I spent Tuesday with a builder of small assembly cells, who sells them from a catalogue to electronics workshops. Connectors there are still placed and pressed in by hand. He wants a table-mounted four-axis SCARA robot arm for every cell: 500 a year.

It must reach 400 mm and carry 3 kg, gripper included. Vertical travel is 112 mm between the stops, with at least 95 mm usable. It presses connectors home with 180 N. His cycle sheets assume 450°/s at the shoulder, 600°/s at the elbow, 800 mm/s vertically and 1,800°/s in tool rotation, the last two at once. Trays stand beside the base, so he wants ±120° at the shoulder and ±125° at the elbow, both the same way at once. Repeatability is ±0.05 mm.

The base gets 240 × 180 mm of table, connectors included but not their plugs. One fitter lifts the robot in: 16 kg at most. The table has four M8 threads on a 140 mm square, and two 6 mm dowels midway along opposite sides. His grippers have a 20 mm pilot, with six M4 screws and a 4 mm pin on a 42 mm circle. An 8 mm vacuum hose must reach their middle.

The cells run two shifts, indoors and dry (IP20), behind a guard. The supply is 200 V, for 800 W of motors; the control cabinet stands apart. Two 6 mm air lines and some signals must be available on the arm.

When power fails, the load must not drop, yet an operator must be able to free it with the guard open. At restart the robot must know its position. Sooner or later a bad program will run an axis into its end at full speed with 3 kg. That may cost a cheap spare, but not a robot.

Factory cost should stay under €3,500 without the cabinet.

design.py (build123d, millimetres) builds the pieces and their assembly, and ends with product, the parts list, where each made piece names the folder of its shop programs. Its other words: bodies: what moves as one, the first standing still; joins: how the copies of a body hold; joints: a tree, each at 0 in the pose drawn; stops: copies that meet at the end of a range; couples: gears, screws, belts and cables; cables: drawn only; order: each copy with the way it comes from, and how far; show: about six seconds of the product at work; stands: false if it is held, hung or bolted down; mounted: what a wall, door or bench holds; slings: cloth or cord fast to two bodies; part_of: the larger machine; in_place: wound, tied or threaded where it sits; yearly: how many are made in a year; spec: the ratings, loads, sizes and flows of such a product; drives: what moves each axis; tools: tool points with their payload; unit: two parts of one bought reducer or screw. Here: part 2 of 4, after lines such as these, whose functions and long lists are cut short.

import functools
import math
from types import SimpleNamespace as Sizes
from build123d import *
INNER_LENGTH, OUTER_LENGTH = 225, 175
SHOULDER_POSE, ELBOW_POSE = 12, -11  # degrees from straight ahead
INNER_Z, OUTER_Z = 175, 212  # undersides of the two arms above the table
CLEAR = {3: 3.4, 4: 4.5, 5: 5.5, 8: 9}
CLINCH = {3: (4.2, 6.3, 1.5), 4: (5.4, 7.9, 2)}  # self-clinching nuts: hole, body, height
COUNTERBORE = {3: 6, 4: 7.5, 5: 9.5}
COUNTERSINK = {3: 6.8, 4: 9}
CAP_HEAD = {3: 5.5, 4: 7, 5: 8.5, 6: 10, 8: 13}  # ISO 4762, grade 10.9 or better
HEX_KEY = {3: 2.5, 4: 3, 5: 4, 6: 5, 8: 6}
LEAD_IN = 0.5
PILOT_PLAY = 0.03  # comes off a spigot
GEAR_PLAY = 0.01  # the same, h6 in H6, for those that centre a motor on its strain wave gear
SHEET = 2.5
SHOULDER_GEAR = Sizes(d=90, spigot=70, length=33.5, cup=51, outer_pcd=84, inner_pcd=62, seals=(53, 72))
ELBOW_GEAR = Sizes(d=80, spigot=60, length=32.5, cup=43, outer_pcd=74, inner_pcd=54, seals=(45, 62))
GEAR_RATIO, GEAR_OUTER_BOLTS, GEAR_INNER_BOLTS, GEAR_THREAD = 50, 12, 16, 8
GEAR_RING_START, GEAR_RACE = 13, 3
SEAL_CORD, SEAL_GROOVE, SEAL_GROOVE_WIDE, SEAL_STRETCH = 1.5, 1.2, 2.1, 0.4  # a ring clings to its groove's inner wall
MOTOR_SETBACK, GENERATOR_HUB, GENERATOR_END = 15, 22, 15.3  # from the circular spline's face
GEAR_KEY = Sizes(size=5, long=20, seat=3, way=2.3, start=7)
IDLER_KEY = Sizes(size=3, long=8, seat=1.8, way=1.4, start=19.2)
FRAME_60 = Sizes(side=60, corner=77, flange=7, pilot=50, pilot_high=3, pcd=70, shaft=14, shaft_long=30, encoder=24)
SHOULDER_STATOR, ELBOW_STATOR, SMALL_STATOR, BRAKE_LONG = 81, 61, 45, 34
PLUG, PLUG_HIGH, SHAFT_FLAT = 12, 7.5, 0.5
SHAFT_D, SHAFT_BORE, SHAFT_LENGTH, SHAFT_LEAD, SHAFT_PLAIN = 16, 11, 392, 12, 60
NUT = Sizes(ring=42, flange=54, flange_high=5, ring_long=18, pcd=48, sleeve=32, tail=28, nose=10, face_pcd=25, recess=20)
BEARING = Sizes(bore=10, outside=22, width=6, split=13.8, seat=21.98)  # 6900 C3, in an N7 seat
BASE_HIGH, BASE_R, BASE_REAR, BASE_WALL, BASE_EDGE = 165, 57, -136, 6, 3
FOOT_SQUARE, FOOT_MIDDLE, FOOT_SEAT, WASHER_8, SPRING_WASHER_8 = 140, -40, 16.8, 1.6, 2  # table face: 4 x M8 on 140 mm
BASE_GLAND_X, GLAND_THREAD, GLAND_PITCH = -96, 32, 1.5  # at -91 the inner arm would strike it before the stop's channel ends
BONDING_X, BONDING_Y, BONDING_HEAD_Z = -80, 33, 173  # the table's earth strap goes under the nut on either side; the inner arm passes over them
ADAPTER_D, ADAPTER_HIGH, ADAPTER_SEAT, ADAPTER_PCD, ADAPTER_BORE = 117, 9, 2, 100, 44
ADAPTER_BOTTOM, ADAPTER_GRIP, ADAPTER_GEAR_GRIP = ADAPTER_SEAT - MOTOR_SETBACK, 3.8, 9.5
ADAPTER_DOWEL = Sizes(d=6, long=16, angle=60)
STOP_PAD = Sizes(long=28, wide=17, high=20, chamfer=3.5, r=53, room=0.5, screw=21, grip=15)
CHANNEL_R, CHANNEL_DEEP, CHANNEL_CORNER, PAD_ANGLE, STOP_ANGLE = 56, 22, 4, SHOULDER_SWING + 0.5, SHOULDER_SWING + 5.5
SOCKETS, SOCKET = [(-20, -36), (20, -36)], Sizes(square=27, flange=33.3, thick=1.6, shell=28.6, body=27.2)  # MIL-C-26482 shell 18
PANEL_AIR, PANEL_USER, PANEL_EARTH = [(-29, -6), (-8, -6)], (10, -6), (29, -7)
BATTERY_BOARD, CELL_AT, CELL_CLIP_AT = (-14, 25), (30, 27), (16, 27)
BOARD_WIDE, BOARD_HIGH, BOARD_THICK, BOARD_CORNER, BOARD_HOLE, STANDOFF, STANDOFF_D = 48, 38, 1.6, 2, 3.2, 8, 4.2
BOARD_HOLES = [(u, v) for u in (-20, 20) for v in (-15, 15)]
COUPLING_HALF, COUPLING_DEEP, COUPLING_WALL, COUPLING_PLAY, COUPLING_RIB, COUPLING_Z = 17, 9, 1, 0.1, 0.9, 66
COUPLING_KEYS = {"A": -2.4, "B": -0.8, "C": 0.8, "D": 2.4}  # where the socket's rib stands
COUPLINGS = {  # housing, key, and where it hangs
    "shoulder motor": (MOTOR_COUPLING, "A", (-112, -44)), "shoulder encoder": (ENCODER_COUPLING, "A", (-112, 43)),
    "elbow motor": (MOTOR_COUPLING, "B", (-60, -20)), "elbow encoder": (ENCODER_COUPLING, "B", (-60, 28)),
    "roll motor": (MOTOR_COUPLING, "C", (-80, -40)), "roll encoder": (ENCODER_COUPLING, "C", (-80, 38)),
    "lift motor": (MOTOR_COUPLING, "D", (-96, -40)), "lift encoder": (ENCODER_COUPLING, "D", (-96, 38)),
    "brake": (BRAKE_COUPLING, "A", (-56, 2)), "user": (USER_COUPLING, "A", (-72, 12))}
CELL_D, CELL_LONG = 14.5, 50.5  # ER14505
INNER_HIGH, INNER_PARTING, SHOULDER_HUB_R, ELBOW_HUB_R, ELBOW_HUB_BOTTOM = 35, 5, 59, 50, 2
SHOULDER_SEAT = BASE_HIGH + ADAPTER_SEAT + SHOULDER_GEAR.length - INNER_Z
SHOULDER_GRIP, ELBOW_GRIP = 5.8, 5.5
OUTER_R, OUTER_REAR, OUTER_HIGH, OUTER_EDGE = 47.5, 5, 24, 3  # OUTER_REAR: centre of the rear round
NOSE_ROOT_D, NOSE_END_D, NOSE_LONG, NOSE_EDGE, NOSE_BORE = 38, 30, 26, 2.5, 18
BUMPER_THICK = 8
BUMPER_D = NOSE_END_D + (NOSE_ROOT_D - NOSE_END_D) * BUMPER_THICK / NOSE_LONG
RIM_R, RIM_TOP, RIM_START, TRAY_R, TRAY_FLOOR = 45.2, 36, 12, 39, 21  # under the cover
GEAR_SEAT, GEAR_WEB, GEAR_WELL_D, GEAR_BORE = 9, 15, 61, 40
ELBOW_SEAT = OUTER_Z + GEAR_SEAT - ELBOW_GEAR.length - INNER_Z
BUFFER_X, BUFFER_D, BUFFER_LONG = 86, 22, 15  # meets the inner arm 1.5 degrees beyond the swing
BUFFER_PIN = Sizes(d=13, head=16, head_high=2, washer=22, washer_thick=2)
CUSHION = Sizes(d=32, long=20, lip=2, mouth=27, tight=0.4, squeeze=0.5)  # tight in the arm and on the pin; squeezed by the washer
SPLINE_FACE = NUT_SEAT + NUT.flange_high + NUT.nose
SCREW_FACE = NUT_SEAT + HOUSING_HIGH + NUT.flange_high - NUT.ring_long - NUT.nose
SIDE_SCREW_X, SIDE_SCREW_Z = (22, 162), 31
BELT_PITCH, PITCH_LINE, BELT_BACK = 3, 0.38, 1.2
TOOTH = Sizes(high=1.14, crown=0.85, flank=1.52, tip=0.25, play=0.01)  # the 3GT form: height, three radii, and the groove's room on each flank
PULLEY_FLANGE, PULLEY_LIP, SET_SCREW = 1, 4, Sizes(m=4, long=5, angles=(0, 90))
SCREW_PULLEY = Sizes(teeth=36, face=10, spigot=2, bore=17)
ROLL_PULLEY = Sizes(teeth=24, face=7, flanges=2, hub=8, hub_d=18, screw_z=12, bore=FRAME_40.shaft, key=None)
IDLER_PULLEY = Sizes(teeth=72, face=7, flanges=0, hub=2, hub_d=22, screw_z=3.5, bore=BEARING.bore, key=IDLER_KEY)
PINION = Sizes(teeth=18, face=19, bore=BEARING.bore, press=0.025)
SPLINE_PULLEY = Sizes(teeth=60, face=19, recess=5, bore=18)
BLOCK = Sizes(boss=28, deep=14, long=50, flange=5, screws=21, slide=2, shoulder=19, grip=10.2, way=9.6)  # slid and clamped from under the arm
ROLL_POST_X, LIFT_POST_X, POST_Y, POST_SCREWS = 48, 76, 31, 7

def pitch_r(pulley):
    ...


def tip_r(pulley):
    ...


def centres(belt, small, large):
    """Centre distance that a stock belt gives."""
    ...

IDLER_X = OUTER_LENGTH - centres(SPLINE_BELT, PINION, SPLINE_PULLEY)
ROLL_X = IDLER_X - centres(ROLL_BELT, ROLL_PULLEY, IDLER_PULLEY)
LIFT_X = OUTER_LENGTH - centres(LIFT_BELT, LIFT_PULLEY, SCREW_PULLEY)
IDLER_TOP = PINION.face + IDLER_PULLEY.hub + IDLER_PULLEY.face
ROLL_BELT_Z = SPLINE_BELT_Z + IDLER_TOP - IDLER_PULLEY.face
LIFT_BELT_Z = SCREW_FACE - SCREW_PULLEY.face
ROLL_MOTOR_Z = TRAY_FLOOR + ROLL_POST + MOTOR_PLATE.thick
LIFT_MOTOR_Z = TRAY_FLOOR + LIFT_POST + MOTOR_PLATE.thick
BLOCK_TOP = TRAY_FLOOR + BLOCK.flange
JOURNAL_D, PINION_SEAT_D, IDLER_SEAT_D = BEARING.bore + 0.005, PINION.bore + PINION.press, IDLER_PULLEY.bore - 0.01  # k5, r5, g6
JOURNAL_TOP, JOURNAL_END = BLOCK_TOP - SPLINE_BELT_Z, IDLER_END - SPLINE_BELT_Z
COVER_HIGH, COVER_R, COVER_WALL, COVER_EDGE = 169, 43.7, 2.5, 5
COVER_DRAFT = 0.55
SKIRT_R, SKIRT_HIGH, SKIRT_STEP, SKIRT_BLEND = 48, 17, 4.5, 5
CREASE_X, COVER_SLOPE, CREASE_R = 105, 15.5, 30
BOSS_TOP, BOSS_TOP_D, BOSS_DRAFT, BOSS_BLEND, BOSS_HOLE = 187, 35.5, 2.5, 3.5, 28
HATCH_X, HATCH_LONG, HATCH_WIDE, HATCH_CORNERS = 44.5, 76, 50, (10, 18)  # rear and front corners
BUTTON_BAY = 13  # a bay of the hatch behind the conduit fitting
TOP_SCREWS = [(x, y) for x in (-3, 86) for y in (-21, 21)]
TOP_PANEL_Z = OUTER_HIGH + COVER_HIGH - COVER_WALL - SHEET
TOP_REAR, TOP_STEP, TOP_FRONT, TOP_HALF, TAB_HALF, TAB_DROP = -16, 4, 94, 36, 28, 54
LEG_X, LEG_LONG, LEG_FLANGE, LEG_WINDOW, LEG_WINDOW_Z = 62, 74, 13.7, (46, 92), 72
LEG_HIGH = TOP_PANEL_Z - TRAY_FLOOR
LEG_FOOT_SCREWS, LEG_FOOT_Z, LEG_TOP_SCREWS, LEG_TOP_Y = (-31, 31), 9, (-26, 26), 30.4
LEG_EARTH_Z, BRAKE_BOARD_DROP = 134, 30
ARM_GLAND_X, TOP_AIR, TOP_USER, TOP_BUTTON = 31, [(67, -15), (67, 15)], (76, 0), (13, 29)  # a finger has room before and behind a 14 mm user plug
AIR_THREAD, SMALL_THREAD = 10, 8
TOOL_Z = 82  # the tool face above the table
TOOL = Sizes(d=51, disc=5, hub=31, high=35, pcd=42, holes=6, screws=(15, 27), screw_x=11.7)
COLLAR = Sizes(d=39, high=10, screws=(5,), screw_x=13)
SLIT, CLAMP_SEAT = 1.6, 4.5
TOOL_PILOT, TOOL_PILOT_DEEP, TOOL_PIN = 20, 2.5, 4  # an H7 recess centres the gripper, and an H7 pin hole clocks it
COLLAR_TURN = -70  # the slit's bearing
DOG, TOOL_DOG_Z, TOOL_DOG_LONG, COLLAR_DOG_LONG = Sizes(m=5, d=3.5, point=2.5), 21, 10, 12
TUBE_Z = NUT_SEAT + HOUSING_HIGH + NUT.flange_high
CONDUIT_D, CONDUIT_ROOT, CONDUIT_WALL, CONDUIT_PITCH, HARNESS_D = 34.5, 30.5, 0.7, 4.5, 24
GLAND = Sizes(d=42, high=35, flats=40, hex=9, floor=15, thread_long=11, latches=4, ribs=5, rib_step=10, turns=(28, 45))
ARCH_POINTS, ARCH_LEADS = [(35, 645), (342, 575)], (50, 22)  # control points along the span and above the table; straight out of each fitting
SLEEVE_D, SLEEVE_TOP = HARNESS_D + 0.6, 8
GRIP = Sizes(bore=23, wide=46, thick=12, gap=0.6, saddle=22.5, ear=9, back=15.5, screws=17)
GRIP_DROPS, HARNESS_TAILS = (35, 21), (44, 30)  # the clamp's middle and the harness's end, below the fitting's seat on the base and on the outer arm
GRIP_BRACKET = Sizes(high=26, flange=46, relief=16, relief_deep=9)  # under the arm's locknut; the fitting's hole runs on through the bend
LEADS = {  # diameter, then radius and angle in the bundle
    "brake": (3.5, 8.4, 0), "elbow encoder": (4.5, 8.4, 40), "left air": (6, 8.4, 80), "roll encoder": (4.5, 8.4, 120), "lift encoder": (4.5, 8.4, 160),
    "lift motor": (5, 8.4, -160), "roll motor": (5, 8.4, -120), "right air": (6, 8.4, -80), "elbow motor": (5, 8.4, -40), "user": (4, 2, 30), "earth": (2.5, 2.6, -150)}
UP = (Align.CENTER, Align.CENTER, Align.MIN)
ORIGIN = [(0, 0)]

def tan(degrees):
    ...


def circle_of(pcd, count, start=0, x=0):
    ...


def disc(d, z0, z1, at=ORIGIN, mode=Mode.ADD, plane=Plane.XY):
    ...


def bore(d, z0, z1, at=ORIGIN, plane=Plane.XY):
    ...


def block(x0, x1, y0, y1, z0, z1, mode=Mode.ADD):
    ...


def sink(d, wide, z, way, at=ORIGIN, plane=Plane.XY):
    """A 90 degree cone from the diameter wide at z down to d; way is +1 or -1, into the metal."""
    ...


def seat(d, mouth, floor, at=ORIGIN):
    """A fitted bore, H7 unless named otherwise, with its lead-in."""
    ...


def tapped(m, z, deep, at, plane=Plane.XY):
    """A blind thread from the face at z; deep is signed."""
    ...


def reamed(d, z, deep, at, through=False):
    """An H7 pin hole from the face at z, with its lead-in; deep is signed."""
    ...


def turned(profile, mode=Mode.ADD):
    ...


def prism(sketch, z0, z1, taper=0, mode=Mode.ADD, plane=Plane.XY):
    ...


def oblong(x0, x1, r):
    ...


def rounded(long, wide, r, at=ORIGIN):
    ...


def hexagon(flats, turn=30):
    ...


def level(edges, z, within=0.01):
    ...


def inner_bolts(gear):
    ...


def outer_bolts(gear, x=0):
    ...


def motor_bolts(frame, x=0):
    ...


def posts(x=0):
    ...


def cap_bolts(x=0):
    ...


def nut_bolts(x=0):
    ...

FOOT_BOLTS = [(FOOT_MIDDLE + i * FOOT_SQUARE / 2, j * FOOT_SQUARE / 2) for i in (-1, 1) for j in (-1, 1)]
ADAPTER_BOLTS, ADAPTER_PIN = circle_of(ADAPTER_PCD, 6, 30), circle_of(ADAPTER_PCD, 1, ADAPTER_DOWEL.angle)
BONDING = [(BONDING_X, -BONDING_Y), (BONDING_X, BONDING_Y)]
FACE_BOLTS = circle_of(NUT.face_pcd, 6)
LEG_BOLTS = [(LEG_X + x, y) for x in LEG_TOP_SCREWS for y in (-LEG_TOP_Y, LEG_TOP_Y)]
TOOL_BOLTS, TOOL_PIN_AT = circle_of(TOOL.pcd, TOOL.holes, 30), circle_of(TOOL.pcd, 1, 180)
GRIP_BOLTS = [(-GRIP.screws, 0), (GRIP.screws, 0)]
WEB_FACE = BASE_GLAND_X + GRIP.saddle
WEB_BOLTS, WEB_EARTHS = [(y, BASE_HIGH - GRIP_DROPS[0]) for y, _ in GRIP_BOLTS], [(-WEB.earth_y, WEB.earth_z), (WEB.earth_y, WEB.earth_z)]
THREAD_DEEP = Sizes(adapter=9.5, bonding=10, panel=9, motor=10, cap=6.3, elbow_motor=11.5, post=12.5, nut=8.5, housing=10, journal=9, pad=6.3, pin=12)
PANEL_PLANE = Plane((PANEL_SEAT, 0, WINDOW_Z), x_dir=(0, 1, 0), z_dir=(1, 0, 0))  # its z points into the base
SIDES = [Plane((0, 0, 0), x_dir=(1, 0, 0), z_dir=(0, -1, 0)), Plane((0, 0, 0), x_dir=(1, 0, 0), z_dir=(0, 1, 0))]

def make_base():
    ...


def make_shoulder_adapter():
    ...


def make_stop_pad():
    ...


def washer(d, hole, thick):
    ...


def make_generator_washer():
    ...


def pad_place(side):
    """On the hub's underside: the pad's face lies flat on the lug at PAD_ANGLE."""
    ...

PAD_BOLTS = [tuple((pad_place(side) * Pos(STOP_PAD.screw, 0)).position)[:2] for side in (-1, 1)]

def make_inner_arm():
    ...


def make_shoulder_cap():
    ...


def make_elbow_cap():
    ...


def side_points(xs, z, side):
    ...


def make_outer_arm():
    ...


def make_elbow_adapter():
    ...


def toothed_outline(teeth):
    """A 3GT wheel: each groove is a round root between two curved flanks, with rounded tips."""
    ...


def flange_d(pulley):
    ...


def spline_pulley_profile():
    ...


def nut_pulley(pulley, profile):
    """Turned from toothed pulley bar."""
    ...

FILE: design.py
def make_spline_pulley():
    return nut_pulley(SPLINE_PULLEY, spline_pulley_profile())


def pulley_flange_outline(pulley):
    with BuildSketch() as flat:
        Circle(flange_d(pulley) / 2)
        Circle(pulley.bore / 2 + LEAD_IN, mode=Mode.SUBTRACT)
        with Locations(*FACE_BOLTS):
            Circle(CLEAR[3] / 2, mode=Mode.SUBTRACT)
    return flat.sketch


def pulley_flange(pulley):
    with BuildPart() as flange:
        prism(pulley_flange_outline(pulley), 0, PULLEY_FLANGE)
    return flange.part


def make_screw_pulley_flange():
    return pulley_flange(SCREW_PULLEY)


def make_spline_pulley_flange():
    return pulley_flange(SPLINE_PULLEY)


def idler_shaft_profile(stock=0):
    """stock: what is left a side for grinding."""
    journal, press, slip, collar = JOURNAL_D + 2 * stock, PINION_SEAT_D + 2 * stock, IDLER_SEAT_D + 2 * stock, BEARING.bore + 2.5
    return [(0, JOURNAL_END), (journal, JOURNAL_END, LEAD_IN + stock), (journal, JOURNAL_TOP), (collar, JOURNAL_TOP), (collar, -PULLEY_FLANGE), (press, -PULLEY_FLANGE),
            (press, PINION.face - 1), (slip, PINION.face - 0.5), (slip, IDLER_TOP, LEAD_IN + stock), (0, IDLER_TOP)]


def make_idler_shaft():
    with BuildPart() as shaft:
        turned(idler_shaft_profile())
        add(key_place(IDLER_KEY, IDLER_PULLEY.bore) * make_key(IDLER_KEY), mode=Mode.SUBTRACT)
        tapped(4, JOURNAL_END, THREAD_DEEP.journal, ORIGIN)
    return shaft.part


# ---- Bought: stock pulleys; each belt runs between two flanges, on one wheel or on both -------
def set_screw_plane(pulley, angle):
    """Its z points out of the hub, along the screw."""
    return Plane(Pos(0, 0, pulley.screw_z) * Rot(0, 0, angle) * Rot(0, 90, 0))


def make_hub_pulley(pulley):
    """One set screw bears on the key or the shaft's flat, the other a quarter turn on."""
    flanges = [pulley.face, -PULLEY_FLANGE][:pulley.flanges]
    bottom, top = min([0] + flanges), pulley.face + PULLEY_FLANGE * bool(flanges) + pulley.hub
    with BuildPart() as wheel:
        prism(toothed_outline(pulley.teeth), 0, pulley.face)
        for z in flanges:
            disc(flange_d(pulley), z, z + PULLEY_FLANGE)
        disc(pulley.hub_d, pulley.face, top)
        seat(pulley.bore, top, bottom)
        if pulley.key:
            keyway(pulley.key, pulley.bore, bottom, top)
        for angle in SET_SCREW.angles:
            bore(SET_SCREW.m, 0, pulley.hub_d / 2, plane=set_screw_plane(pulley, angle))
            if pulley.screw_z < pulley.face:  # reached through the teeth
                bore(CLEAR[SET_SCREW.m], pulley.hub_d / 2, pitch_r(pulley), plane=set_screw_plane(pulley, angle))
    return wheel.part


def make_pinion():
    with BuildPart() as wheel:
        prism(toothed_outline(PINION.teeth), 0, PINION.face)
        disc(flange_d(PINION), -PULLEY_FLANGE, 0)
        seat(PINION.bore, -PULLEY_FLANGE, PINION.face)
    return wheel.part


# ---- Bracket and cover ------------------------------------------------------------------------
def angle_section(web, flange):
    """A web on the plane x = 0, from y = 0 to web, whose top is bent over toward +x."""
    with BuildSketch() as section:
        Polygon((0, 0), (SHEET, 0), (SHEET, web - SHEET), (flange, web - SHEET), (flange, web), (0, web), align=None)
        fillet([v for v in section.vertices() if v.X < 0.1 and v.Y > 1], 2 * SHEET)
        fillet([v for v in section.vertices() if abs(v.X - SHEET) < 0.1 and abs(v.Y - web + SHEET) < 0.1], SHEET)
    return section.sketch


def make_bracket_leg():
    with BuildPart() as leg:
        prism(angle_section(LEG_HIGH, LEG_FLANGE), -LEG_LONG / 2, LEG_LONG / 2, plane=Plane.YZ)
        prism(rounded(*LEG_WINDOW, 8, [(0, LEG_WINDOW_Z)]), 0, -SHEET, mode=Mode.SUBTRACT, plane=Plane.XZ)
        bore(CLINCH[4][0], 0, -SHEET, [(x, LEG_FOOT_Z) for x in LEG_FOOT_SCREWS], Plane.XZ)
        bore(4, 0, -SHEET, [(0, LEG_EARTH_Z)], Plane.XZ)
        bore(CLINCH[3][0], LEG_HIGH - SHEET, LEG_HIGH, [(x, TRAY_R - LEG_TOP_Y) for x in LEG_TOP_SCREWS])
    return leg.part


def top_panel_outline(rear):
    """The panel's top, with its tab laid flat as far as rear."""
    with BuildSketch() as flat:
        with Locations(((TOP_STEP + TOP_FRONT) / 2, 0)):
            Rectangle(TOP_FRONT - TOP_STEP, 2 * TOP_HALF)
        with Locations(((rear + TOP_STEP) / 2, 0)):
            Rectangle(TOP_STEP - rear, 2 * TAB_HALF)
        fillet([v for v in flat.vertices() if v.X > rear + 1], 3)
        for d, at in ((GLAND_THREAD + 0.5, [(ARM_GLAND_X, 0)]), (AIR_THREAD + 0.3, TOP_AIR), (SMALL_THREAD + 0.3, [TOP_USER, TOP_BUTTON])):
            with Locations(*at):
                Circle(d / 2, mode=Mode.SUBTRACT)
    return flat.sketch


def make_top_panel():
    with BuildPart() as panel:
        prism(top_panel_outline(TOP_REAR + 3 * SHEET), 0, SHEET)
        prism(Pos(TOP_REAR, SHEET - TAB_DROP) * angle_section(TAB_DROP, 3 * SHEET), -TAB_HALF, TAB_HALF, plane=Plane.XZ)
        bore(CLINCH[4][0], 0, SHEET, TOP_SCREWS)
        bore(CLEAR[3], 0, SHEET, LEG_BOLTS)
        sink(CLEAR[3], COUNTERSINK[3], SHEET, -1, LEG_BOLTS)
        bore(STANDOFF_D, TOP_REAR, TOP_REAR + SHEET, [(u, v - BRAKE_BOARD_DROP) for u, v in BOARD_HOLES], Plane.YZ)
    return panel.part


GRIP_BRACKET_Y, GRIP_BRACKET_Z = GRIP.saddle + SHEET, GRIP_BRACKET.high + SHEET - GRIP_DROPS[1]  # the fitting's axis, and the clamp's screws


def make_clamp_bracket():
    size = GRIP_BRACKET
    with BuildPart() as bracket:
        prism(angle_section(size.high, size.flange), -GRIP.wide / 2, GRIP.wide / 2, plane=Plane.YZ)
        bore(GLAND_THREAD + 0.5, size.high - SHEET, size.high, [(0, GRIP_BRACKET_Y)])
        block(-size.relief / 2, size.relief / 2, 0, GRIP_BRACKET_Y, size.high - size.relief_deep, size.high, Mode.SUBTRACT)
        bore(CLINCH[4][0], 0, -SHEET, [(x, GRIP_BRACKET_Z) for x, _ in GRIP_BOLTS], Plane.XZ)
    return bracket.part


def grip_outline(ear):
    """One half of the harness's clamp, toward +x of the harness; its screws pass through ears that reach to x = ear."""
    with BuildSketch() as flat:
        RectangleRounded(2 * ear, GRIP.wide, 2)
        Circle(GRIP.back)
        Circle(GRIP.bore / 2, mode=Mode.SUBTRACT)
        split(bisect_by=Plane.YZ.offset(GRIP.gap / 2))
        fillet([v for v in flat.vertices() if v.X < GRIP.gap and abs(v.Y) < GRIP.back], 1)
    return flat.sketch


def grip_half(ear):
    with BuildPart() as half:
        prism(grip_outline(ear), 0, GRIP.thick)
        bore(CLEAR[4], 0, ear, [(y, GRIP.thick / 2) for y, _ in GRIP_BOLTS], Plane.YZ)
    return half.part


def make_harness_saddle():
    return grip_half(GRIP.saddle)


def make_harness_clamp():
    return grip_half(GRIP.ear)


@functools.cache
def cover_body(inset):
    """The cover's outside, or with an inset of one wall the room inside it."""
    step = SKIRT_HIGH - inset * tan(22.5)
    skirt_r, body_r, top = SKIRT_R - inset, COVER_R - inset, COVER_HIGH - inset
    with BuildSketch() as side:
        Polygon((0, 0), (skirt_r, 0), (skirt_r - step * tan(COVER_DRAFT), step), (body_r, step + SKIRT_STEP), (body_r - (top - step - SKIRT_STEP) * tan(COVER_DRAFT), top + 1), (0, top + 1), align=None)
        knees = side.vertices().filter_by_position(Axis.Y, 1, top).sort_by(Axis.Y)
        fillet(knees[0], SKIRT_BLEND - inset)
        fillet(side.vertices().sort_by_distance(knees[1])[0], SKIRT_BLEND + inset - COVER_WALL)
    with BuildSketch(Plane.XZ) as roof:
        crease, far = CREASE_X - inset * tan(COVER_SLOPE / 2), OUTER_LENGTH + 2 * SKIRT_R
        Polygon((-2 * SKIRT_R, 0), (far, 0), (far, top - (far - crease) * tan(COVER_SLOPE)), (crease, top), (-2 * SKIRT_R, top), align=None)
        fillet(roof.vertices().sort_by_distance((crease, top))[0], CREASE_R - inset)
    with BuildPart() as body:
        for x, way in ((OUTER_REAR, 1), (OUTER_LENGTH, -1)):
            half = Plane((x, 0, 0), x_dir=(0, way, 0), z_dir=(way, 0, 0)) * side.sketch
            revolve(half, Axis((x, 0, 0), (0, 0, 1)), 180)
            extrude(half, OUTER_LENGTH - OUTER_REAR, dir=(way, 0, 0))
        extrude(roof.sketch, 2 * SKIRT_R, both=True, mode=Mode.INTERSECT)
        fillet([e for e in body.edges() if e.bounding_box().min.Z > top / 2 and e.bounding_box().size.X > 0.1], COVER_EDGE - inset)
        foot, boss_top, boss_r = top - 40, BOSS_TOP - inset, BOSS_TOP_D / 2 - inset
        with Locations((OUTER_LENGTH, 0, foot)):
            Cone(boss_r + (BOSS_TOP - foot) * tan(BOSS_DRAFT), boss_r + (BOSS_TOP - boss_top) * tan(BOSS_DRAFT), boss_top - foot, align=UP)
        fillet([e for e in body.edges(Select.NEW) if e.bounding_box().size.Y > 1 and e.bounding_box().max.Z < top], BOSS_BLEND + inset)
        fillet(level(body.edges(), boss_top), 1 if inset else 2)
    return body.part


def cover_openings():
    """What the mould's cavity forms in the top: the hatch, the screw holes and the way for the stop tube."""
    under = COVER_HIGH - COVER_WALL - 1
    with BuildSketch() as hatch:
        with Locations((HATCH_X, 0)):
            Rectangle(HATCH_LONG, HATCH_WIDE)
        with Locations((TOP_BUTTON[0], TOP_BUTTON[1] / 2)):
            SlotCenterToCenter(TOP_BUTTON[1], BUTTON_BAY, rotation=90)
        fillet(hatch.vertices().sort_by(Axis.X)[-2:], HATCH_CORNERS[1])
        fillet(hatch.vertices().sort_by_distance((0, -HATCH_WIDE))[0], HATCH_CORNERS[0])
        fillet(hatch.vertices().sort_by_distance((TOP_BUTTON[0] + BUTTON_BAY / 2, HATCH_WIDE / 2))[0], 3)
    with BuildPart() as steel:
        prism(hatch.sketch, under, COVER_HIGH + 1)
        disc(CLEAR[4], under, COVER_HIGH + 1, TOP_SCREWS)
        disc(BOSS_HOLE, BOSS_TOP - COVER_WALL - 1, BOSS_TOP + 1, [(OUTER_LENGTH, 0)])
    return steel.part


def make_cover():
    with BuildPart() as cover:
        add(cover_body(0))
        add([cover_body(COVER_WALL), cover_openings()], mode=Mode.SUBTRACT)
        for k, side in enumerate(SIDES):
            bore(CLEAR[4], RIM_R - 1, SKIRT_R + 1, side_points(SIDE_SCREW_X, SIDE_SCREW_Z - OUTER_HIGH, k), side)
    return cover.part


# ---- Quill fittings ---------------------------------------------------------------------------
def clamp(sizes):
    """A slit toward +x, drawn shut by M4 screws from -y."""
    at = [(sizes.screw_x, z) for z in sizes.screws]
    block(0, sizes.d, -SLIT / 2, SLIT / 2, 0, sizes.high, Mode.SUBTRACT)
    bore(COUNTERBORE[4], CLAMP_SEAT, sizes.d, at, Plane.XZ)
    bore(CLEAR[4], 0, CLAMP_SEAT, at, Plane.XZ)
    bore(4, 0, -sizes.d, at, Plane.XZ)


TOOL_PROFILE = [
    (TOOL_PILOT, 0, LEAD_IN), (TOOL.d, 0, LEAD_IN), (TOOL.d, TOOL.disc, LEAD_IN), (TOOL.hub, TOOL.disc), (TOOL.hub, TOOL.high, LEAD_IN), (SHAFT_D, TOOL.high, LEAD_IN),
    (SHAFT_D, TOOL.disc), (SHAFT_BORE, TOOL.disc), (SHAFT_BORE, TOOL_PILOT_DEEP), (TOOL_PILOT, TOOL_PILOT_DEEP)]
COLLAR_PROFILE = [(SHAFT_D, 0, LEAD_IN), (COLLAR.d, 0, LEAD_IN), (COLLAR.d, COLLAR.high, LEAD_IN), (SHAFT_D, COLLAR.high, LEAD_IN)]


def make_tool_flange():
    with BuildPart() as flange:
        turned(TOOL_PROFILE)
        bore(4, 0, TOOL.disc, TOOL_BOLTS)
        reamed(TOOL_PIN, 0, TOOL.disc, TOOL_PIN_AT, through=True)
        clamp(TOOL)
        bore(DOG.m, 0, -TOOL.hub / 2, [(0, TOOL_DOG_Z)], Plane.YZ)
    return flange.part


def make_stop_collar():
    with BuildPart() as collar:
        turned(COLLAR_PROFILE)
        clamp(COLLAR)
        bore(DOG.m, 0, -COLLAR.d / 2, [(0, COLLAR.high / 2)], Plane.YZ)
    return collar.part


def make_shaft_bumper():
    with BuildPart() as bumper:
        Cone(NOSE_END_D / 2, BUMPER_D / 2, BUMPER_THICK, align=UP)
        fillet(level(bumper.edges(), 0), NOSE_EDGE)
        bore(NOSE_BORE, 0, BUMPER_THICK)
    return bumper.part


# ---- Bought: strain wave gears, z = 0 at the circular spline's face ---------------------------
def race(gear, size):
    d, z = gear.spigot + 0.2, gear.length - 12
    return [(d - 2 * size, z), (d, z - size), (d + 2 * size, z), (d, z + size)]


def seal_groove(bore_d, z0, z1):
    inner, outer = bore_d + SEAL_STRETCH, bore_d + SEAL_STRETCH + 2 * SEAL_GROOVE_WIDE
    turned([(inner, z0), (outer, z0), (outer, z1), (inner, z1)], Mode.SUBTRACT)


def make_circular_spline(gear):
    d, top = gear.spigot - GEAR_PLAY, gear.length - 4
    with BuildPart() as ring:
        turned([(gear.cup, 0), (d, 0, LEAD_IN), (d, top), (gear.cup + 3, top), (gear.cup + 3, 10), (gear.cup, 10)])
        turned(race(gear, GEAR_RACE), Mode.SUBTRACT)
        seal_groove(gear.seals[0], 0, SEAL_GROOVE)
        bore(3, 0, GEAR_THREAD, inner_bolts(gear))
    return ring.part


def make_flexspline(gear):
    d, cup, brim = gear.d - PILOT_PLAY, gear.cup - 0.1, gear.length - 3.5
    with BuildPart() as hat:
        turned([(cup - 1, 1), (cup, 1), (cup, brim), (gear.spigot + 0.4, brim), (gear.spigot + 0.4, GEAR_RING_START), (d, GEAR_RING_START, LEAD_IN), (d, gear.length, LEAD_IN), (cup - 1, gear.length)])
        turned(race(gear, GEAR_RACE + 0.04), Mode.SUBTRACT)
        seal_groove(gear.seals[1], gear.length - SEAL_GROOVE, gear.length)
        bore(3, gear.length - GEAR_THREAD, gear.length, outer_bolts(gear))
    return hat.part


def make_crossed_rollers(gear):
    with BuildPart() as rollers:
        turned(race(gear, GEAR_RACE))
    return rollers.part


def make_wave_generator(gear):
    start, d = FRAME_60.pilot_high + 1 - MOTOR_SETBACK, gear.cup - 1.2
    with BuildPart() as plug:
        turned([(FRAME_60.shaft, start, 0.3), (GENERATOR_HUB, start), (GENERATOR_HUB, 1), (d, 1), (d, 9), (GENERATOR_HUB, 9), (GENERATOR_HUB, GENERATOR_END), (FRAME_60.shaft, GENERATOR_END)])
        keyway(GEAR_KEY, FRAME_60.shaft, start, GENERATOR_END)
    return plug.part


def make_key(key):
    with BuildPart() as bar:
        prism(oblong(key.size / 2, key.long - key.size / 2, key.size / 2), 0, key.size)
    return bar.part


def key_place(key, shaft):
    """On the +x side of a shaft along z."""
    return Location(Plane((shaft / 2 - key.seat, 0, key.start), x_dir=(0, 0, 1), z_dir=(1, 0, 0)))


def keyway(key, shaft, z0, z1):
    block(0, shaft / 2 + key.way, -key.size / 2, key.size / 2, z0, z1, Mode.SUBTRACT)


# ---- Bought: servo motors, z = 0 at the flange, shaft toward +z -------------------------------
def motor_section(frame):
    """A square whose corners are cut back to let the flange screws pass."""
    with BuildSketch() as section:
        Rectangle(frame.side, frame.side)
        Rectangle(frame.pcd - 8, frame.pcd - 8, rotation=45, mode=Mode.INTERSECT)
    return section.sketch


def plug_box(frame, z, side):
    block(-PLUG / 2, PLUG / 2, side * (frame.side / 2 - 3), side * (frame.side / 2 + PLUG_HIGH), z - PLUG / 2, z + PLUG / 2)


def make_stator(frame, long):
    with BuildPart() as case:
        block(-frame.side / 2, frame.side / 2, -frame.side / 2, frame.side / 2, -frame.flange, 0)
        disc(frame.corner, -frame.flange, 0, mode=Mode.INTERSECT)
        prism(motor_section(frame), -long, -frame.flange)
        disc(frame.pilot - GEAR_PLAY, 0, frame.pilot_high)
        plug_box(frame, PLUG - long, 1)
        bore(CLEAR[4], -frame.flange, 0, motor_bolts(frame))
        bore(frame.shaft + 3.06, -long, frame.pilot_high)
        bore(frame.side / 2 + 1, 8 - long, -frame.flange - 3)
    return case.part


def make_rotor(frame, long, key=None, brake=0):
    with BuildPart() as rotor:
        disc(frame.shaft + 3, -long - brake - 8, frame.pilot_high + 1)
        disc(frame.side / 2, 8.1 - long, -frame.flange - 3.1)
        turned([(0, 0), (frame.shaft - 0.01, 0), (frame.shaft - 0.01, frame.shaft_long, LEAD_IN), (0, frame.shaft_long)])
        if key:
            add(key_place(key, frame.shaft) * make_key(key), mode=Mode.SUBTRACT)
        else:
            block(frame.shaft / 2 - SHAFT_FLAT, frame.shaft, -5, 5, 5, frame.shaft_long, Mode.SUBTRACT)
        if frame is FRAME_60:
            bore(5, frame.shaft_long - 12, frame.shaft_long)
        if brake:
            disc(frame.side - 10, -long - 9, -long - 5)
    return rotor.part


def make_brake(frame):
    with BuildPart() as brake:
        prism(motor_section(frame), -BRAKE_LONG, 0)
        plug_box(frame, -BRAKE_LONG / 2, 1)
        bore(frame.shaft + 4, -BRAKE_LONG, 0)
        bore(frame.side - 9, -9.1, -4.9)
    return brake.part


def make_encoder(frame):
    with BuildPart() as encoder:
        disc(frame.pcd - 9, -frame.encoder, 0)
        chamfer(level(encoder.edges(), -frame.encoder), 2)
        plug_box(frame, -frame.encoder / 2, -1)
        bore(frame.shaft + 4, -9, 0)
    return encoder.part


# ---- Bought: ball screw spline; the nuts have z = 0 at the pulley's face and lie toward -z ----
def make_spline_shaft():
    r, groove = SHAFT_D / 2 - 0.005, 1.4
    helix = Helix(SHAFT_LEAD, SHAFT_LEAD, r + 0.3)
    one_turn = sweep(Plane(helix @ 0, x_dir=(1, 0, 0), z_dir=(0, 1, 0)) * Circle(groove), helix, is_frenet=True)
    with BuildPart() as shaft:
        turned([(SHAFT_BORE, 0), (2 * r, 0, LEAD_IN), (2 * r, SHAFT_LENGTH, LEAD_IN), (SHAFT_BORE, SHAFT_LENGTH)])
        for z in range(SHAFT_PLAIN, SHAFT_LENGTH - SHAFT_LEAD, SHAFT_LEAD):
            add(Pos(0, 0, z) * Rot(0, 0, 20) * one_turn, mode=Mode.SUBTRACT)
        bore(2, 0, SHAFT_LENGTH, circle_of(SHAFT_D + 0.8, 4, 45))
        bore(DOG.d + 0.05, 0, -SHAFT_D, [(0, TOOL_DOG_Z - TOOL.disc)], Plane.YZ)
        bore(DOG.d + 0.05, 0, -SHAFT_D, [(0, SHAFT_LENGTH - COLLAR.high / 2)], Plane.YZ.rotated((0, 0, COLLAR_TURN)))
    return shaft.part


def nut_race(size):
    d, z = NUT.sleeve + 0.2, -NUT.nose - NUT.ring_long / 2
    return [(d - 2 * size, z), (d, z - size), (d + 2 * size, z), (d, z + size)]


def make_nut(long):
    waist, d = -NUT.nose - NUT.ring_long, NUT.sleeve - PILOT_PLAY
    with BuildPart() as nut:
        turned([(SHAFT_D + 0.04, -long, LEAD_IN), (NUT.tail, -long, LEAD_IN), (NUT.tail, waist), (d, waist), (d, 0, LEAD_IN), (NUT.recess, 0), (NUT.recess, -2.5), (SHAFT_D + 0.04, -2.5, LEAD_IN)])
        turned(nut_race(2))
        bore(3, -7, 0, FACE_BOLTS)
    return nut.part

def make_nut_bearing(flange_first):
    """The flanged outer ring of a nut's support bearing."""
    near, far, d = -NUT.nose, -NUT.nose - NUT.ring_long, NUT.ring - PILOT_PLAY
    flange = (near - NUT.flange_high, near) if flange_first else (far, far + NUT.flange_high)
    with BuildPart() as ring:
        turned([(NUT.sleeve + 0.4, far), (d, far, LEAD_IN), (d, near, LEAD_IN), (NUT.sleeve + 0.4, near)])
        turned([(d - 2, flange[0]), (NUT.flange, flange[0]), (NUT.flange, flange[1]), (d - 2, flange[1])])
        turned(nut_race(2.05), Mode.SUBTRACT)
        bore(CLEAR[3], *flange, nut_bolts())
    return ring.part


def make_belt(belt, small, large):
    """The small pulley is at the origin, the large one toward +x; teeth are drawn on the free spans."""
    span, (r0, r1) = centres(belt, small, large), (tip_r(small), tip_r(large))
    lean = math.asin((r1 - r0) / span)
    out, along = Vector(-math.sin(lean), math.cos(lean)), Vector(math.cos(lean), math.sin(lean))
    with BuildPart() as band:
        with BuildSketch():
            for grow, mode in ((BELT_BACK, Mode.ADD), (0, Mode.SUBTRACT)):
                a, b = out * (r0 + grow), Vector(span, 0) + out * (r1 + grow)
                with BuildLine():
                    Line(a, b)
                    ThreePointArc(b, (span + r1 + grow, 0), (b.X, -b.Y))
                    Line((b.X, -b.Y), (a.X, -a.Y))
                    ThreePointArc((a.X, -a.Y), (-r0 - grow, 0), a)
                make_face(mode=mode)
            teeth = [out * (r0 - TOOTH.high + TOOTH.crown) + along * s for s in range(2 * BELT_PITCH, int(span * math.cos(lean)) - 3 * BELT_PITCH, BELT_PITCH)]
            with Locations(*[(p.X, side * p.Y) for p in teeth for side in (-1, 1)]):
                Circle(TOOTH.crown)
        extrude(amount=belt.wide)
    return band.part


# ---- Bought: conduit, harness and fittings; panel parts have z = 0 on the panel's outside -----
SHOULDER = Pos(0, 0, INNER_Z) * Rot(0, 0, SHOULDER_POSE)
ELBOW = SHOULDER * Pos(INNER_LENGTH, 0, OUTER_Z - INNER_Z) * Rot(0, 0, ELBOW_POSE)
BASE_GLAND = Pos(BASE_GLAND_X, 0, BASE_HIGH)
ARM_GLAND = ELBOW * Pos(ARM_GLAND_X, 0, TOP_PANEL_Z + SHEET)


def arch(first, last):
    """The conduit's centre line in its own plane, from first above the seat of the base's fitting to last above that of the arm's."""
    start, end = BASE_GLAND.position, ARM_GLAND.position
    span, rise, mouth = math.hypot(end.X - start.X, end.Y - start.Y), end.Z - start.Z, GLAND.high
    with BuildLine() as line:
        Line((0, 0, first), (0, 0, mouth))
        Bezier((0, 0, mouth), (0, 0, mouth + ARCH_LEADS[0]), *[(u, 0, z - start.Z) for u, z in ARCH_POINTS], (span, 0, rise + mouth + ARCH_LEADS[1]), (span, 0, rise + mouth))
        Line((span, 0, rise + mouth), (span, 0, rise + last))
    return Wire(line.edges())


def stations_on(path, parts):
    """Planes across the arch, whose x lies in its plane and points inward."""
    return [Plane(path @ t, x_dir=Vector(0, 1, 0).cross(path % t), z_dir=path % t) for t in parts]


def make_conduit():
    path = arch(GLAND.floor, GLAND.floor)
    count = round(path.length / CONDUIT_PITCH)
    wave = ((0, CONDUIT_D), (0.45, CONDUIT_D), (0.58, CONDUIT_ROOT), (0.87, CONDUIT_ROOT))
    parts, sizes = zip(*[(min((k + part) / (count - 0.55), 1), d) for k in range(count) for part, d in wave][:-2])
    planes = stations_on(path, parts)
    outside, inside = ([Wire.make_circle(d / 2 - less, plane) for plane, d in zip(planes, sizes)] for less in (0, CONDUIT_WALL))
    walls = [Shell.make_loft(rings, ruled=True).faces() for rings in (outside, inside)]
    return Solid(Shell([*walls[0], *walls[1], *[Face(outside[k], [inside[k]]) for k in (0, -1)]]))


def in_bundle(name):
    """Where a lead lies across the harness."""
    r, angle = LEADS[name][1], math.radians(LEADS[name][2])
    return r * math.cos(angle), r * math.sin(angle)


def make_harness():
    """The leads side by side, and at each end the rubber sleeve that they are clamped by."""
    planes = stations_on(arch(*[-tail for tail in HARNESS_TAILS]), [k / 60 for k in range(61)])
    with BuildPart() as harness:
        add([Solid.make_loft([Wire.make_circle(d / 2, Plane(plane * Pos(*in_bundle(name)))) for plane in planes], ruled=True) for name, (d, _, _) in LEADS.items()])
        for plane, inward, tail in zip((planes[0], planes[-1]), (1, -1), HARNESS_TAILS):
            disc(SLEEVE_D, inward, inward * (tail + SLEEVE_TOP), plane=plane)
    return harness.part


def make_conduit_fitting():
    with BuildPart() as fitting:
        prism(hexagon(GLAND.flats), 0, GLAND.hex)
        disc(GLAND.d + 1, 0, GLAND.hex, mode=Mode.INTERSECT)
        turned([(0, -GLAND.thread_long), (GLAND_THREAD, -GLAND.thread_long, 1), (GLAND_THREAD, GLAND.hex), (GLAND.d - 2, GLAND.hex), (GLAND.d - 2, GLAND.high - 9), (GLAND.d, GLAND.high - 9, 0.5),
                (GLAND.d, GLAND.high - 4, 0.5), (GLAND.d - 3, GLAND.high - 4), (GLAND.d - 3, GLAND.high - 2), (GLAND.d, GLAND.high - 2), (GLAND.d, GLAND.high, 0.5), (0, GLAND.high)])
        for k in range(GLAND.ribs):  # grip ribs, in groups between the latches
            disc(2.2, GLAND.hex + 3, GLAND.high - 9, circle_of(GLAND.d - 2.4, GLAND.latches, 180 / GLAND.latches + (k - GLAND.ribs // 2) * GLAND.rib_step))
        with Locations((0, 0, GLAND.high - 15)):
            with PolarLocations(GLAND.d / 2, GLAND.latches):
                Box(5, 10, 9, mode=Mode.SUBTRACT)  # windows
                with Locations((-1.6, 0, 2.5)):
                    Box(2, 8, 4)  # latches
        bore(CONDUIT_D + 0.2, GLAND.floor, GLAND.high)
        disc(CONDUIT_D + 1, GLAND.floor + 0.6 * CONDUIT_PITCH, GLAND.floor + 0.85 * CONDUIT_PITCH)  # catches in the conduit's first groove
        bore(CONDUIT_ROOT + 0.2, GLAND.floor, GLAND.high)
        bore(HARNESS_D, -GLAND.thread_long, GLAND.floor)
    return fitting.part


def make_air_fitting():
    with BuildPart() as fitting:
        prism(hexagon(11), 0, 5)
        turned([(0, -14), (AIR_THREAD, -14, 0.5), (AIR_THREAD, 0), (10.8, 0), (10.8, 7), (8, 9.5), (0, 9.5)])
        bore(6.2, -14, 9.5)
    return fitting.part


def make_release_ring():
    with BuildPart() as ring:
        turned([(6.2, 0), (7.5, 0), (7.5, 1.5), (10.5, 1.5), (10.5, 3, 0.4), (6.2, 3)])
    return ring.part


def make_user_socket():
    with BuildPart() as socket:
        turned([(0, -12), (SMALL_THREAD, -12, 0.5), (SMALL_THREAD, 0), (10, 0), (10, 4, 0.5), (0, 4)])
        bore(0.9, 0, 4, circle_of(4, 7) + ORIGIN)
    return socket.part


def make_release_button():
    with BuildPart() as button:
        turned([(0, -13), (SMALL_THREAD, -13, 0.5), (SMALL_THREAD, 0), (10, 0), (10, 3, 0.8), (6, 3), (6, 5, 0.5), (0, 5)])
    return button.part


def make_cable_socket(key):
    """key: the angle at which the shell's key stands, so that the two plugs can't change places."""
    with BuildPart() as socket:
        prism(rounded(SOCKET.flange, SOCKET.flange, 3), 0, SOCKET.thick)
        disc(SOCKET.body, -14, 0)
        disc(SOCKET.shell, 0, 13)
        bore(SOCKET.shell - 4, 4, 13)
        disc(3, 4, 13, circle_of(SOCKET.shell - 4, 1, key))
        disc(1, 4, 10, circle_of(18.5, 17) + circle_of(12, 11) + circle_of(5, 4))
        bore(CLEAR[3], 0, SOCKET.thick, circle_of(SOCKET.square * math.sqrt(2), 4, 45))
    return socket.part


def make_lead_plug(name):
    """The half that goes to the motor or the harness, above z = 0, with a keyed nose and a latch."""
    coupling, key, _ = COUPLINGS[name]
    with BuildPart() as plug:
        prism(rounded(coupling.thick, coupling.wide, 0.5), 0, COUPLING_HALF)
        prism(coupling_nose(coupling, key, COUPLING_PLAY), COUPLING_PLAY - COUPLING_DEEP, 0)
        block(coupling.thick / 2, coupling.thick / 2 + 2, -2, 2, 4, 7)
        block(coupling.thick / 2 + 1.1, coupling.thick / 2 + 2, -2, 2, -5, 12)
    return plug.part


def make_lead_socket(name):
    coupling, key, _ = COUPLINGS[name]
    with BuildPart() as socket:
        prism(rounded(coupling.thick, coupling.wide, 0.5), -COUPLING_HALF, 0)
        prism(coupling_nose(coupling, key, 0), -COUPLING_DEEP, 0, mode=Mode.SUBTRACT)
        block(coupling.thick / 2, coupling.thick / 2 + 1, -1.5, 1.5, -3.5, -1.5)
    return socket.part


def coupling_nose(coupling, key, play):
    with BuildSketch() as nose:
        Rectangle(coupling.thick - 2 * (COUPLING_WALL + play), coupling.wide - 2 * (COUPLING_WALL + play))
        chamfer(nose.vertices().group_by(Axis.X)[0], 1.5)
        with Locations((coupling.thick / 2 - COUPLING_WALL, COUPLING_KEYS[key])):
            Rectangle(2 * (COUPLING_RIB + play), COUPLING_RIB + 2 * play, mode=Mode.SUBTRACT)
    return nose.sketch


def make_earth_lug():
    with BuildPart() as lug:
        disc(8, 0, 0.8)
        block(-2, 2, -7, 0, 0, 0.8)
        block(-2, 2, -13, -7, 0, 4)
        bore(4.3, 0, 0.8)
    return lug.part


def make_cell_clip():
    """A P-clip round the cell, which lies along y; its screw is at the origin."""
    reach, r = CELL_AT[0] - CELL_CLIP_AT[0], CELL_D / 2
    with BuildPart() as clip:
        disc(CELL_D + 2, -5, 5, [(reach, r + 1)], plane=Plane.XZ)
        block(-4, reach, -5, 5, 0, 2)
        bore(CELL_D, -5, 5, [(reach, r + 1)], Plane.XZ)
        bore(CLEAR[3], 0, 2)
    return clip.part


def make_cell():
    with BuildPart() as cell:
        turned([(0, 0), (CELL_D, 0, 0.5), (CELL_D, CELL_LONG, 0.5), (0, CELL_LONG)])
    return cell.part


def make_elbow_buffer():
    with BuildPart() as buffer:
        disc(BUFFER_D, 0, BUFFER_LONG)
        fillet(level(buffer.edges(), 0), 2.5)
        bore(BUFFER_PIN.d - CUSHION.tight, 0, BUFFER_LONG)
    return buffer.part


# ---- Bought: standard parts -------------------------------------------------------------------
def socket_in(flats, top, deep):
    prism(hexagon(flats), top, top - deep, mode=Mode.SUBTRACT)


@functools.cache
def cap_screw(m, long):
    with BuildPart() as screw:
        turned([(0, -long), (m, -long, 0.12 * m), (m, 0), (CAP_HEAD[m], 0), (CAP_HEAD[m], m, 0.08 * m), (0, m)])
        socket_in(HEX_KEY[m], m, 0.55 * m)
    return screw.part


@functools.cache
def button_screw(m, long):
    with BuildPart() as screw:
        with BuildSketch(Plane.XZ):
            with BuildLine():
                Polyline((0.39 * m, 0.55 * m), (0, 0.55 * m), (0, -long), (0.38 * m, -long), (m / 2, 0.12 * m - long), (m / 2, 0), (0.95 * m, 0), (0.95 * m, 0.08 * m))
                RadiusArc((0.95 * m, 0.08 * m), (0.39 * m, 0.55 * m), -m)
            make_face()
        revolve(axis=Axis.Z)
        socket_in(m / 2 + 0.5, 0.55 * m, 0.33 * m)
    return screw.part


@functools.cache
def flat_screw(m, long):
    with BuildPart() as screw:
        turned([(0, -long), (m, -long, 0.1 * m), (m, -0.62 * m), (2.24 * m, 0), (0, 0)])
        socket_in(m / 2 + 0.5, 0, 0.4 * m)
    return screw.part


def set_screw(m, long):
    with BuildPart() as screw:
        turned([(0, -long), (m, -long, 0.12 * m), (m, 0), (0, 0)])
        socket_in(m / 2, 0, 0.6 * m)
    return screw.part


def dog_screw(long):
    with BuildPart() as screw:
        turned([(0, -long), (DOG.d, -long, 0.2), (DOG.d, DOG.point - long), (DOG.m, DOG.point - long, 0.5), (DOG.m, 0), (0, 0)])
        socket_in(DOG.m / 2, 0, 0.6 * DOG.m)
    return screw.part


def dowel(pin):
    with BuildPart() as rod:
        turned([(0, 0), (pin.d, 0, 0.1 * pin.d), (pin.d, pin.long, 0.1 * pin.d), (0, pin.long)])
    return rod.part


def make_table_bolt():
    """A cap screw with a captive spring washer, whose underside is at z = 0."""
    with BuildPart() as bolt:
        disc(14.2, 0, SPRING_WASHER_8)
        block(0, 8, -0.3, 0.3, 0, SPRING_WASHER_8, Mode.SUBTRACT)
        add(Pos(0, 0, SPRING_WASHER_8) * cap_screw(8, BOLT_SEAT + SPRING_WASHER_8))
    return bolt.part


def hex_nut(m, flats, high):
    with BuildPart() as nut:
        prism(hexagon(flats), 0, high)
        bore(m, 0, high)
    return nut.part


def lock_nut():
    with BuildPart() as nut:
        prism(hexagon(7), 0, 3.2)
        turned([(0, 3.2), (6.6, 3.2), (6.6, 5, 0.5), (0, 5)])
        bore(4, 0, 5)
    return nut.part


def clinch_nut(m):
    hole, body, high = CLINCH[m]
    with BuildPart() as nut:
        turned([(m, -0.9), (hole, -0.9), (hole, 0), (body, 0), (body, high), (m, high)])
    return nut.part


def clinch_stud(m, long):
    with BuildPart() as stud:
        turned([(0, 0), (m, 0), (m, long, 0.12 * m), (0, long)])
    return stud.part


def o_ring(bore_d):
    with BuildPart() as ring:
        Torus((bore_d + SEAL_CORD) / 2, SEAL_CORD / 2)
    return ring.part


# ---- Places -----------------------------------------------------------------------------------
TABLE, FLIP = Location(), Rot(180, 0, 0)
PANEL_IN = Location(PANEL_PLANE)
PANEL = PANEL_IN * Pos(0, 0, -SHEET)
BATTERY_PLACE = PANEL * Pos(*BATTERY_BOARD, STANDOFF)
SHOULDER_GEAR_PLACE = Pos(0, 0, BASE_HIGH + ADAPTER_SEAT)
SHOULDER_OUTPUT = SHOULDER_GEAR_PLACE * Rot(0, 0, SHOULDER_POSE)
SHOULDER_MOTOR = SHOULDER_GEAR_PLACE * Pos(0, 0, -MOTOR_SETBACK)
SHOULDER_CASE = SHOULDER_MOTOR * Rot(0, 0, 180)
ELBOW_GEAR_PLACE = ELBOW * Pos(0, 0, GEAR_SEAT) * FLIP
ELBOW_OUTPUT = ELBOW_GEAR_PLACE * Rot(0, 0, ELBOW_POSE)
ELBOW_MOTOR = ELBOW_GEAR_PLACE * Pos(0, 0, -MOTOR_SETBACK)
ROLL_MOTOR = ELBOW * Pos(ROLL_X, 0, ROLL_MOTOR_Z) * FLIP
LIFT_MOTOR = ELBOW * Pos(LIFT_X, 0, LIFT_MOTOR_Z) * FLIP
IDLER = ELBOW * Pos(IDLER_X, 0, 0)
NOSE = ELBOW * Pos(OUTER_LENGTH, 0, 0)
SPLINE_NUT = NOSE * Pos(0, 0, SPLINE_FACE)
SCREW_NUT = NOSE * Pos(0, 0, SCREW_FACE) * FLIP
TOOL_PLACE = NOSE * Pos(0, 0, TOOL_Z - OUTER_Z)
SHAFT_PLACE = TOOL_PLACE * Pos(0, 0, TOOL.disc)
COLLAR_PLACE = SHAFT_PLACE * Pos(0, 0, SHAFT_LENGTH) * Rot(0, 0, COLLAR_TURN) * FLIP
TUBE_PLACE = NOSE * Pos(0, 0, TUBE_Z)
COVER_PLACE = ELBOW * Pos(0, 0, OUTER_HIGH)
TOP = ELBOW * Pos(0, 0, TOP_PANEL_Z)
TAB = TOP * Location(Plane((TOP_REAR, 0, -BRAKE_BOARD_DROP), x_dir=(0, 1, 0), z_dir=(1, 0, 0)))
BRAKE_PLACE = TAB * Pos(0, 0, STANDOFF)
LEGS = [ELBOW * Pos(LEG_X, 0, TRAY_FLOOR) * Rot(0, 0, turn) * Pos(0, -TRAY_R, 0) for turn in (0, 180)]
LEG_EARTH = LEGS[0] * Location(Plane((0, SHEET, LEG_EARTH_Z), x_dir=(0, 0, 1), z_dir=(0, 1, 0)))
BASE_EARTH = PANEL_IN * Pos(*PANEL_EARTH)
WEB_LUGS = [Location(Plane((WEB_FACE, y, z), x_dir=(0, -1, 0), z_dir=(-1, 0, 0))) for y, z in WEB_EARTHS]
GRIPS = [gland * Pos(0, 0, -drop) * Rot(0, 0, turn) for gland, drop, turn in zip((BASE_GLAND, ARM_GLAND), GRIP_DROPS, (0, -90))]  # the saddle lies toward +x
GRIP_BRACKET_PLACE = ARM_GLAND * Pos(0, -GRIP_BRACKET_Y, -SHEET - GRIP_BRACKET.high)
ARCH_PLACE = BASE_GLAND * Rot(0, 0, math.degrees(math.atan2(ARM_GLAND.position.Y, ARM_GLAND.position.X - BASE_GLAND_X)))
BEARING_PLACES = [IDLER * Pos(0, 0, z) for z in (BLOCK_TOP - BEARING.width, TRAY_FLOOR - BLOCK.deep)]
PULLEY_PLACES = [ELBOW * Pos(LIFT_X, 0, LIFT_BELT_Z)] + [ELBOW * Pos(x, 0, ROLL_BELT_Z + ROLL_PULLEY.face) * FLIP for x in (ROLL_X, IDLER_X)]
SKIRT_AT_SCREWS = SKIRT_R - (SIDE_SCREW_Z - OUTER_HIGH - 3.8) * tan(COVER_DRAFT)
WASHER_4, LUG_THICK, WAVE_WASHER = 0.8, 0.8, 0.5
BOLT_SEAT = FOOT_SEAT + WASHER_8
BUFFER_PLACE = ELBOW * Pos(BUFFER_X, 0, CUSHION.lip - BUFFER_LONG)
LUGS = [BASE_EARTH * Rot(0, 0, -15), BASE_EARTH * Pos(0, 0, LUG_THICK) * Rot(0, 0, -52), LEG_EARTH, *WEB_LUGS]
COUPLED = {name: Pos(*point, COUPLING_Z) * Rot(0, 0, 180) for name, (_, _, point) in COUPLINGS.items()}
PAD_PLACES = [SHOULDER * pad_place(side) * Pos(0, 0, CHANNEL_DEEP - STOP_PAD.high) for side in (-1, 1)]
LEG_FOOT_NUTS = [leg * Pos(x, SHEET, LEG_FOOT_Z) * Rot(-90, 0, 0) for leg in LEGS for x in LEG_FOOT_SCREWS]
LEG_TOP_NUTS = [leg * Pos(x, TRAY_R - LEG_TOP_Y, LEG_HIGH - SHEET) * FLIP for leg in LEGS for x in LEG_TOP_SCREWS]


def at(place, points, z, turn=Location()):
    return [place * Pos(x, y, z) * turn for x, y in points]


def set_screw_places(place, pulley):
    tips = pulley.bore / 2 + (pulley.key.size - pulley.key.seat if pulley.key else -SHAFT_FLAT), pulley.bore / 2 - 0.005
    return [place * Location(set_screw_plane(pulley, angle)) * Pos(0, 0, tip + SET_SCREW.long) for angle, tip in zip(SET_SCREW.angles, tips)]


def post_places(x):
    return at(ELBOW, [(x, side * POST_Y) for side in (-1, 1)], TRAY_FLOOR)


def side_places(xs, z, out):
    return [p for k, side in enumerate(SIDES) for p in at(ELBOW * Location(side), side_points(xs, z, k), out)]


def clamp_places(place, sizes):
    return at(place * Location(Plane.XZ), [(sizes.screw_x, z) for z in sizes.screws], CLAMP_SEAT)


def dog_place(place, z, long):
    return place * Pos(DOG.point - SHAFT_D / 2 - long, 0, z) * Rot(0, -90, 0)


def fitted(points):
    """Panel parts: first on the rear panel, then on the top panel."""
    return at(PANEL, points[0], 0, FLIP) + at(TOP, points[1], SHEET)


AIR_PLACES, USER_PLACES = fitted((PANEL_AIR, TOP_AIR)), fitted(([PANEL_USER], [TOP_USER]))
BUTTON_PLACE = TOP * Pos(*TOP_BUTTON, SHEET)
PLATE_SCREWS = at(ELBOW, posts(ROLL_POST_X), ROLL_MOTOR_Z) + at(ELBOW, posts(LIFT_POST_X), LIFT_MOTOR_Z)
GRIP_SCREWS = [p for grip in GRIPS for p in at(grip * Location(Plane.YZ), GRIP_BOLTS, -GRIP.ear, FLIP)]
GRIP_NUTS = at(GRIPS[1] * Location(Plane.YZ), GRIP_BOLTS, GRIP_BRACKET_Y)

if __name__ == "__main__":
    generator_washer, key, leg = make_generator_washer(), make_key(GEAR_KEY), make_bracket_leg()
    pad, fitting, air, ring, user, lug = make_stop_pad(), make_conduit_fitting(), make_air_fitting(), make_release_ring(), make_user_socket(), make_earth_lug()
    washer_4, standoff, grub = washer(9, 4.3, WASHER_4), washer(STANDOFF_D, 3, STANDOFF), set_screw(SET_SCREW.m, SET_SCREW.long)
    assembly = Compound(children=[
        TABLE * make_base(),  # Base-1
        Pos(*FOOT_BOLTS[0], FOOT_SEAT) * washer(16, 8.4, WASHER_8),  # Table washer-1
        Pos(*FOOT_BOLTS[0], BOLT_SEAT) * make_table_bolt(),  # Table bolt-1
        *[p * cap_screw(5, 16) for p in at(TABLE, BONDING, BONDING_HEAD_Z)],  # Bonding screw
        *[p * washer(10, 5.3, 1) for p in at(TABLE, BONDING, BASE_HIGH)],  # Bonding washer
        *[p * hex_nut(5, 8, 4.7) for p in at(TABLE, BONDING, BASE_HIGH + 1)],  # Bonding nut
        # shoulder
        Pos(0, 0, BASE_HIGH) * make_shoulder_adapter(),  # Shoulder adapter-1
        Pos(*ADAPTER_PIN[0], BASE_HIGH - ADAPTER_DOWEL.long / 2) * dowel(ADAPTER_DOWEL),  # Adapter dowel-1
        *[p * cap_screw(5, 12) for p in at(TABLE, ADAPTER_BOLTS, BASE_HIGH + ADAPTER_GRIP)],  # Adapter screw
        SHOULDER_GEAR_PLACE * make_circular_spline(SHOULDER_GEAR),  # Shoulder circular spline-1
        SHOULDER_GEAR_PLACE * make_crossed_rollers(SHOULDER_GEAR),  # Shoulder crossed rollers-1
        SHOULDER_OUTPUT * make_flexspline(SHOULDER_GEAR),  # Shoulder flexspline-1
        SHOULDER_GEAR_PLACE * make_wave_generator(SHOULDER_GEAR),  # Shoulder wave generator-1
        SHOULDER_GEAR_PLACE * Pos(0, 0, SEAL_GROOVE / 2) * o_ring(SHOULDER_GEAR.seals[0]),  # Shoulder input seal-1
        SHOULDER_OUTPUT * Pos(0, 0, SHOULDER_GEAR.length - SEAL_GROOVE / 2) * o_ring(SHOULDER_GEAR.seals[1]),  # Shoulder output seal-1
        *[p * cap_screw(3, 16) for p in at(SHOULDER_GEAR_PLACE, inner_bolts(SHOULDER_GEAR), -ADAPTER_GEAR_GRIP, FLIP)],  # Shoulder gear screw
        *[p * cap_screw(3, 12) for p in at(SHOULDER, outer_bolts(SHOULDER_GEAR), SHOULDER_SEAT + SHOULDER_GRIP)],  # Shoulder output screw
        SHOULDER_MOTOR * Pos(0, 0, SEAL_GROOVE / 2) * o_ring(FRAME_60.pilot),  # Shoulder motor seal-1
        SHOULDER_CASE * make_stator(FRAME_60, SHOULDER_STATOR),  # Shoulder stator-1
        SHOULDER_MOTOR * make_rotor(FRAME_60, SHOULDER_STATOR, GEAR_KEY),  # Shoulder rotor-1
        SHOULDER_CASE * Pos(0, 0, -SHOULDER_STATOR) * make_encoder(FRAME_60),  # Shoulder encoder-1
        *[p * cap_screw(4, 16) for p in at(SHOULDER_MOTOR, motor_bolts(FRAME_60), -FRAME_60.flange, FLIP)],  # Shoulder motor screw
        *[p * key_place(GEAR_KEY, FRAME_60.shaft) * key for p in (SHOULDER_MOTOR, ELBOW_MOTOR)],  # Key
        *[p * Pos(0, 0, GENERATOR_END) * generator_washer for p in (SHOULDER_GEAR_PLACE, ELBOW_GEAR_PLACE)],  # Generator washer
        *[p * Pos(0, 0, GENERATOR_END + SHEET) * cap_screw(5, 12) for p in (SHOULDER_GEAR_PLACE, ELBOW_GEAR_PLACE)],  # Generator screw
        # inner arm
        SHOULDER * make_inner_arm(),  # Inner arm-1
        *[p * pad for p in PAD_PLACES],  # Stop pad
        *[p * cap_screw(3, 20) for p in at(SHOULDER, PAD_BOLTS, CHANNEL_DEEP - STOP_PAD.grip, FLIP)],  # Pad screw
        SHOULDER * Pos(0, 0, INNER_HIGH) * make_shoulder_cap(),  # Shoulder cap-1
        SHOULDER * Pos(INNER_LENGTH, 0, ELBOW_HUB_BOTTOM + SHEET) * Rot(0, 180, 0) * make_elbow_cap(),  # Elbow cap-1
        *[p * flat_screw(3, 8) for p in at(SHOULDER, cap_bolts(), INNER_HIGH + SHEET - 0.04) + at(SHOULDER, cap_bolts(INNER_LENGTH), ELBOW_HUB_BOTTOM + 0.04, FLIP)],  # Cap screw
        # elbow
        ELBOW * make_outer_arm(),  # Outer arm-1
        ELBOW_GEAR_PLACE * make_circular_spline(ELBOW_GEAR),  # Elbow circular spline-1
        ELBOW_GEAR_PLACE * make_crossed_rollers(ELBOW_GEAR),  # Elbow crossed rollers-1
        ELBOW_OUTPUT * make_flexspline(ELBOW_GEAR),  # Elbow flexspline-1
        ELBOW_GEAR_PLACE * make_wave_generator(ELBOW_GEAR),  # Elbow wave generator-1
        ELBOW_GEAR_PLACE * Pos(0, 0, SEAL_GROOVE / 2) * o_ring(ELBOW_GEAR.seals[0]),  # Elbow input seal-1
        ELBOW_OUTPUT * Pos(0, 0, ELBOW_GEAR.length - SEAL_GROOVE / 2) * o_ring(ELBOW_GEAR.seals[1]),  # Elbow output seal-1
        *[p * cap_screw(3, 12) for p in at(ELBOW, inner_bolts(ELBOW_GEAR), GEAR_WEB)],  # Elbow gear screw
        *[p * cap_screw(3, 12) for p in at(SHOULDER, outer_bolts(ELBOW_GEAR, INNER_LENGTH), ELBOW_SEAT - ELBOW_GRIP, FLIP)],  # Elbow output screw
        ELBOW * Pos(0, 0, TRAY_FLOOR) * make_elbow_adapter(),  # Elbow adapter-1
        ELBOW_MOTOR * make_stator(FRAME_60, ELBOW_STATOR),  # Elbow stator-1
        ELBOW_MOTOR * make_rotor(FRAME_60, ELBOW_STATOR, GEAR_KEY),  # Elbow rotor-1
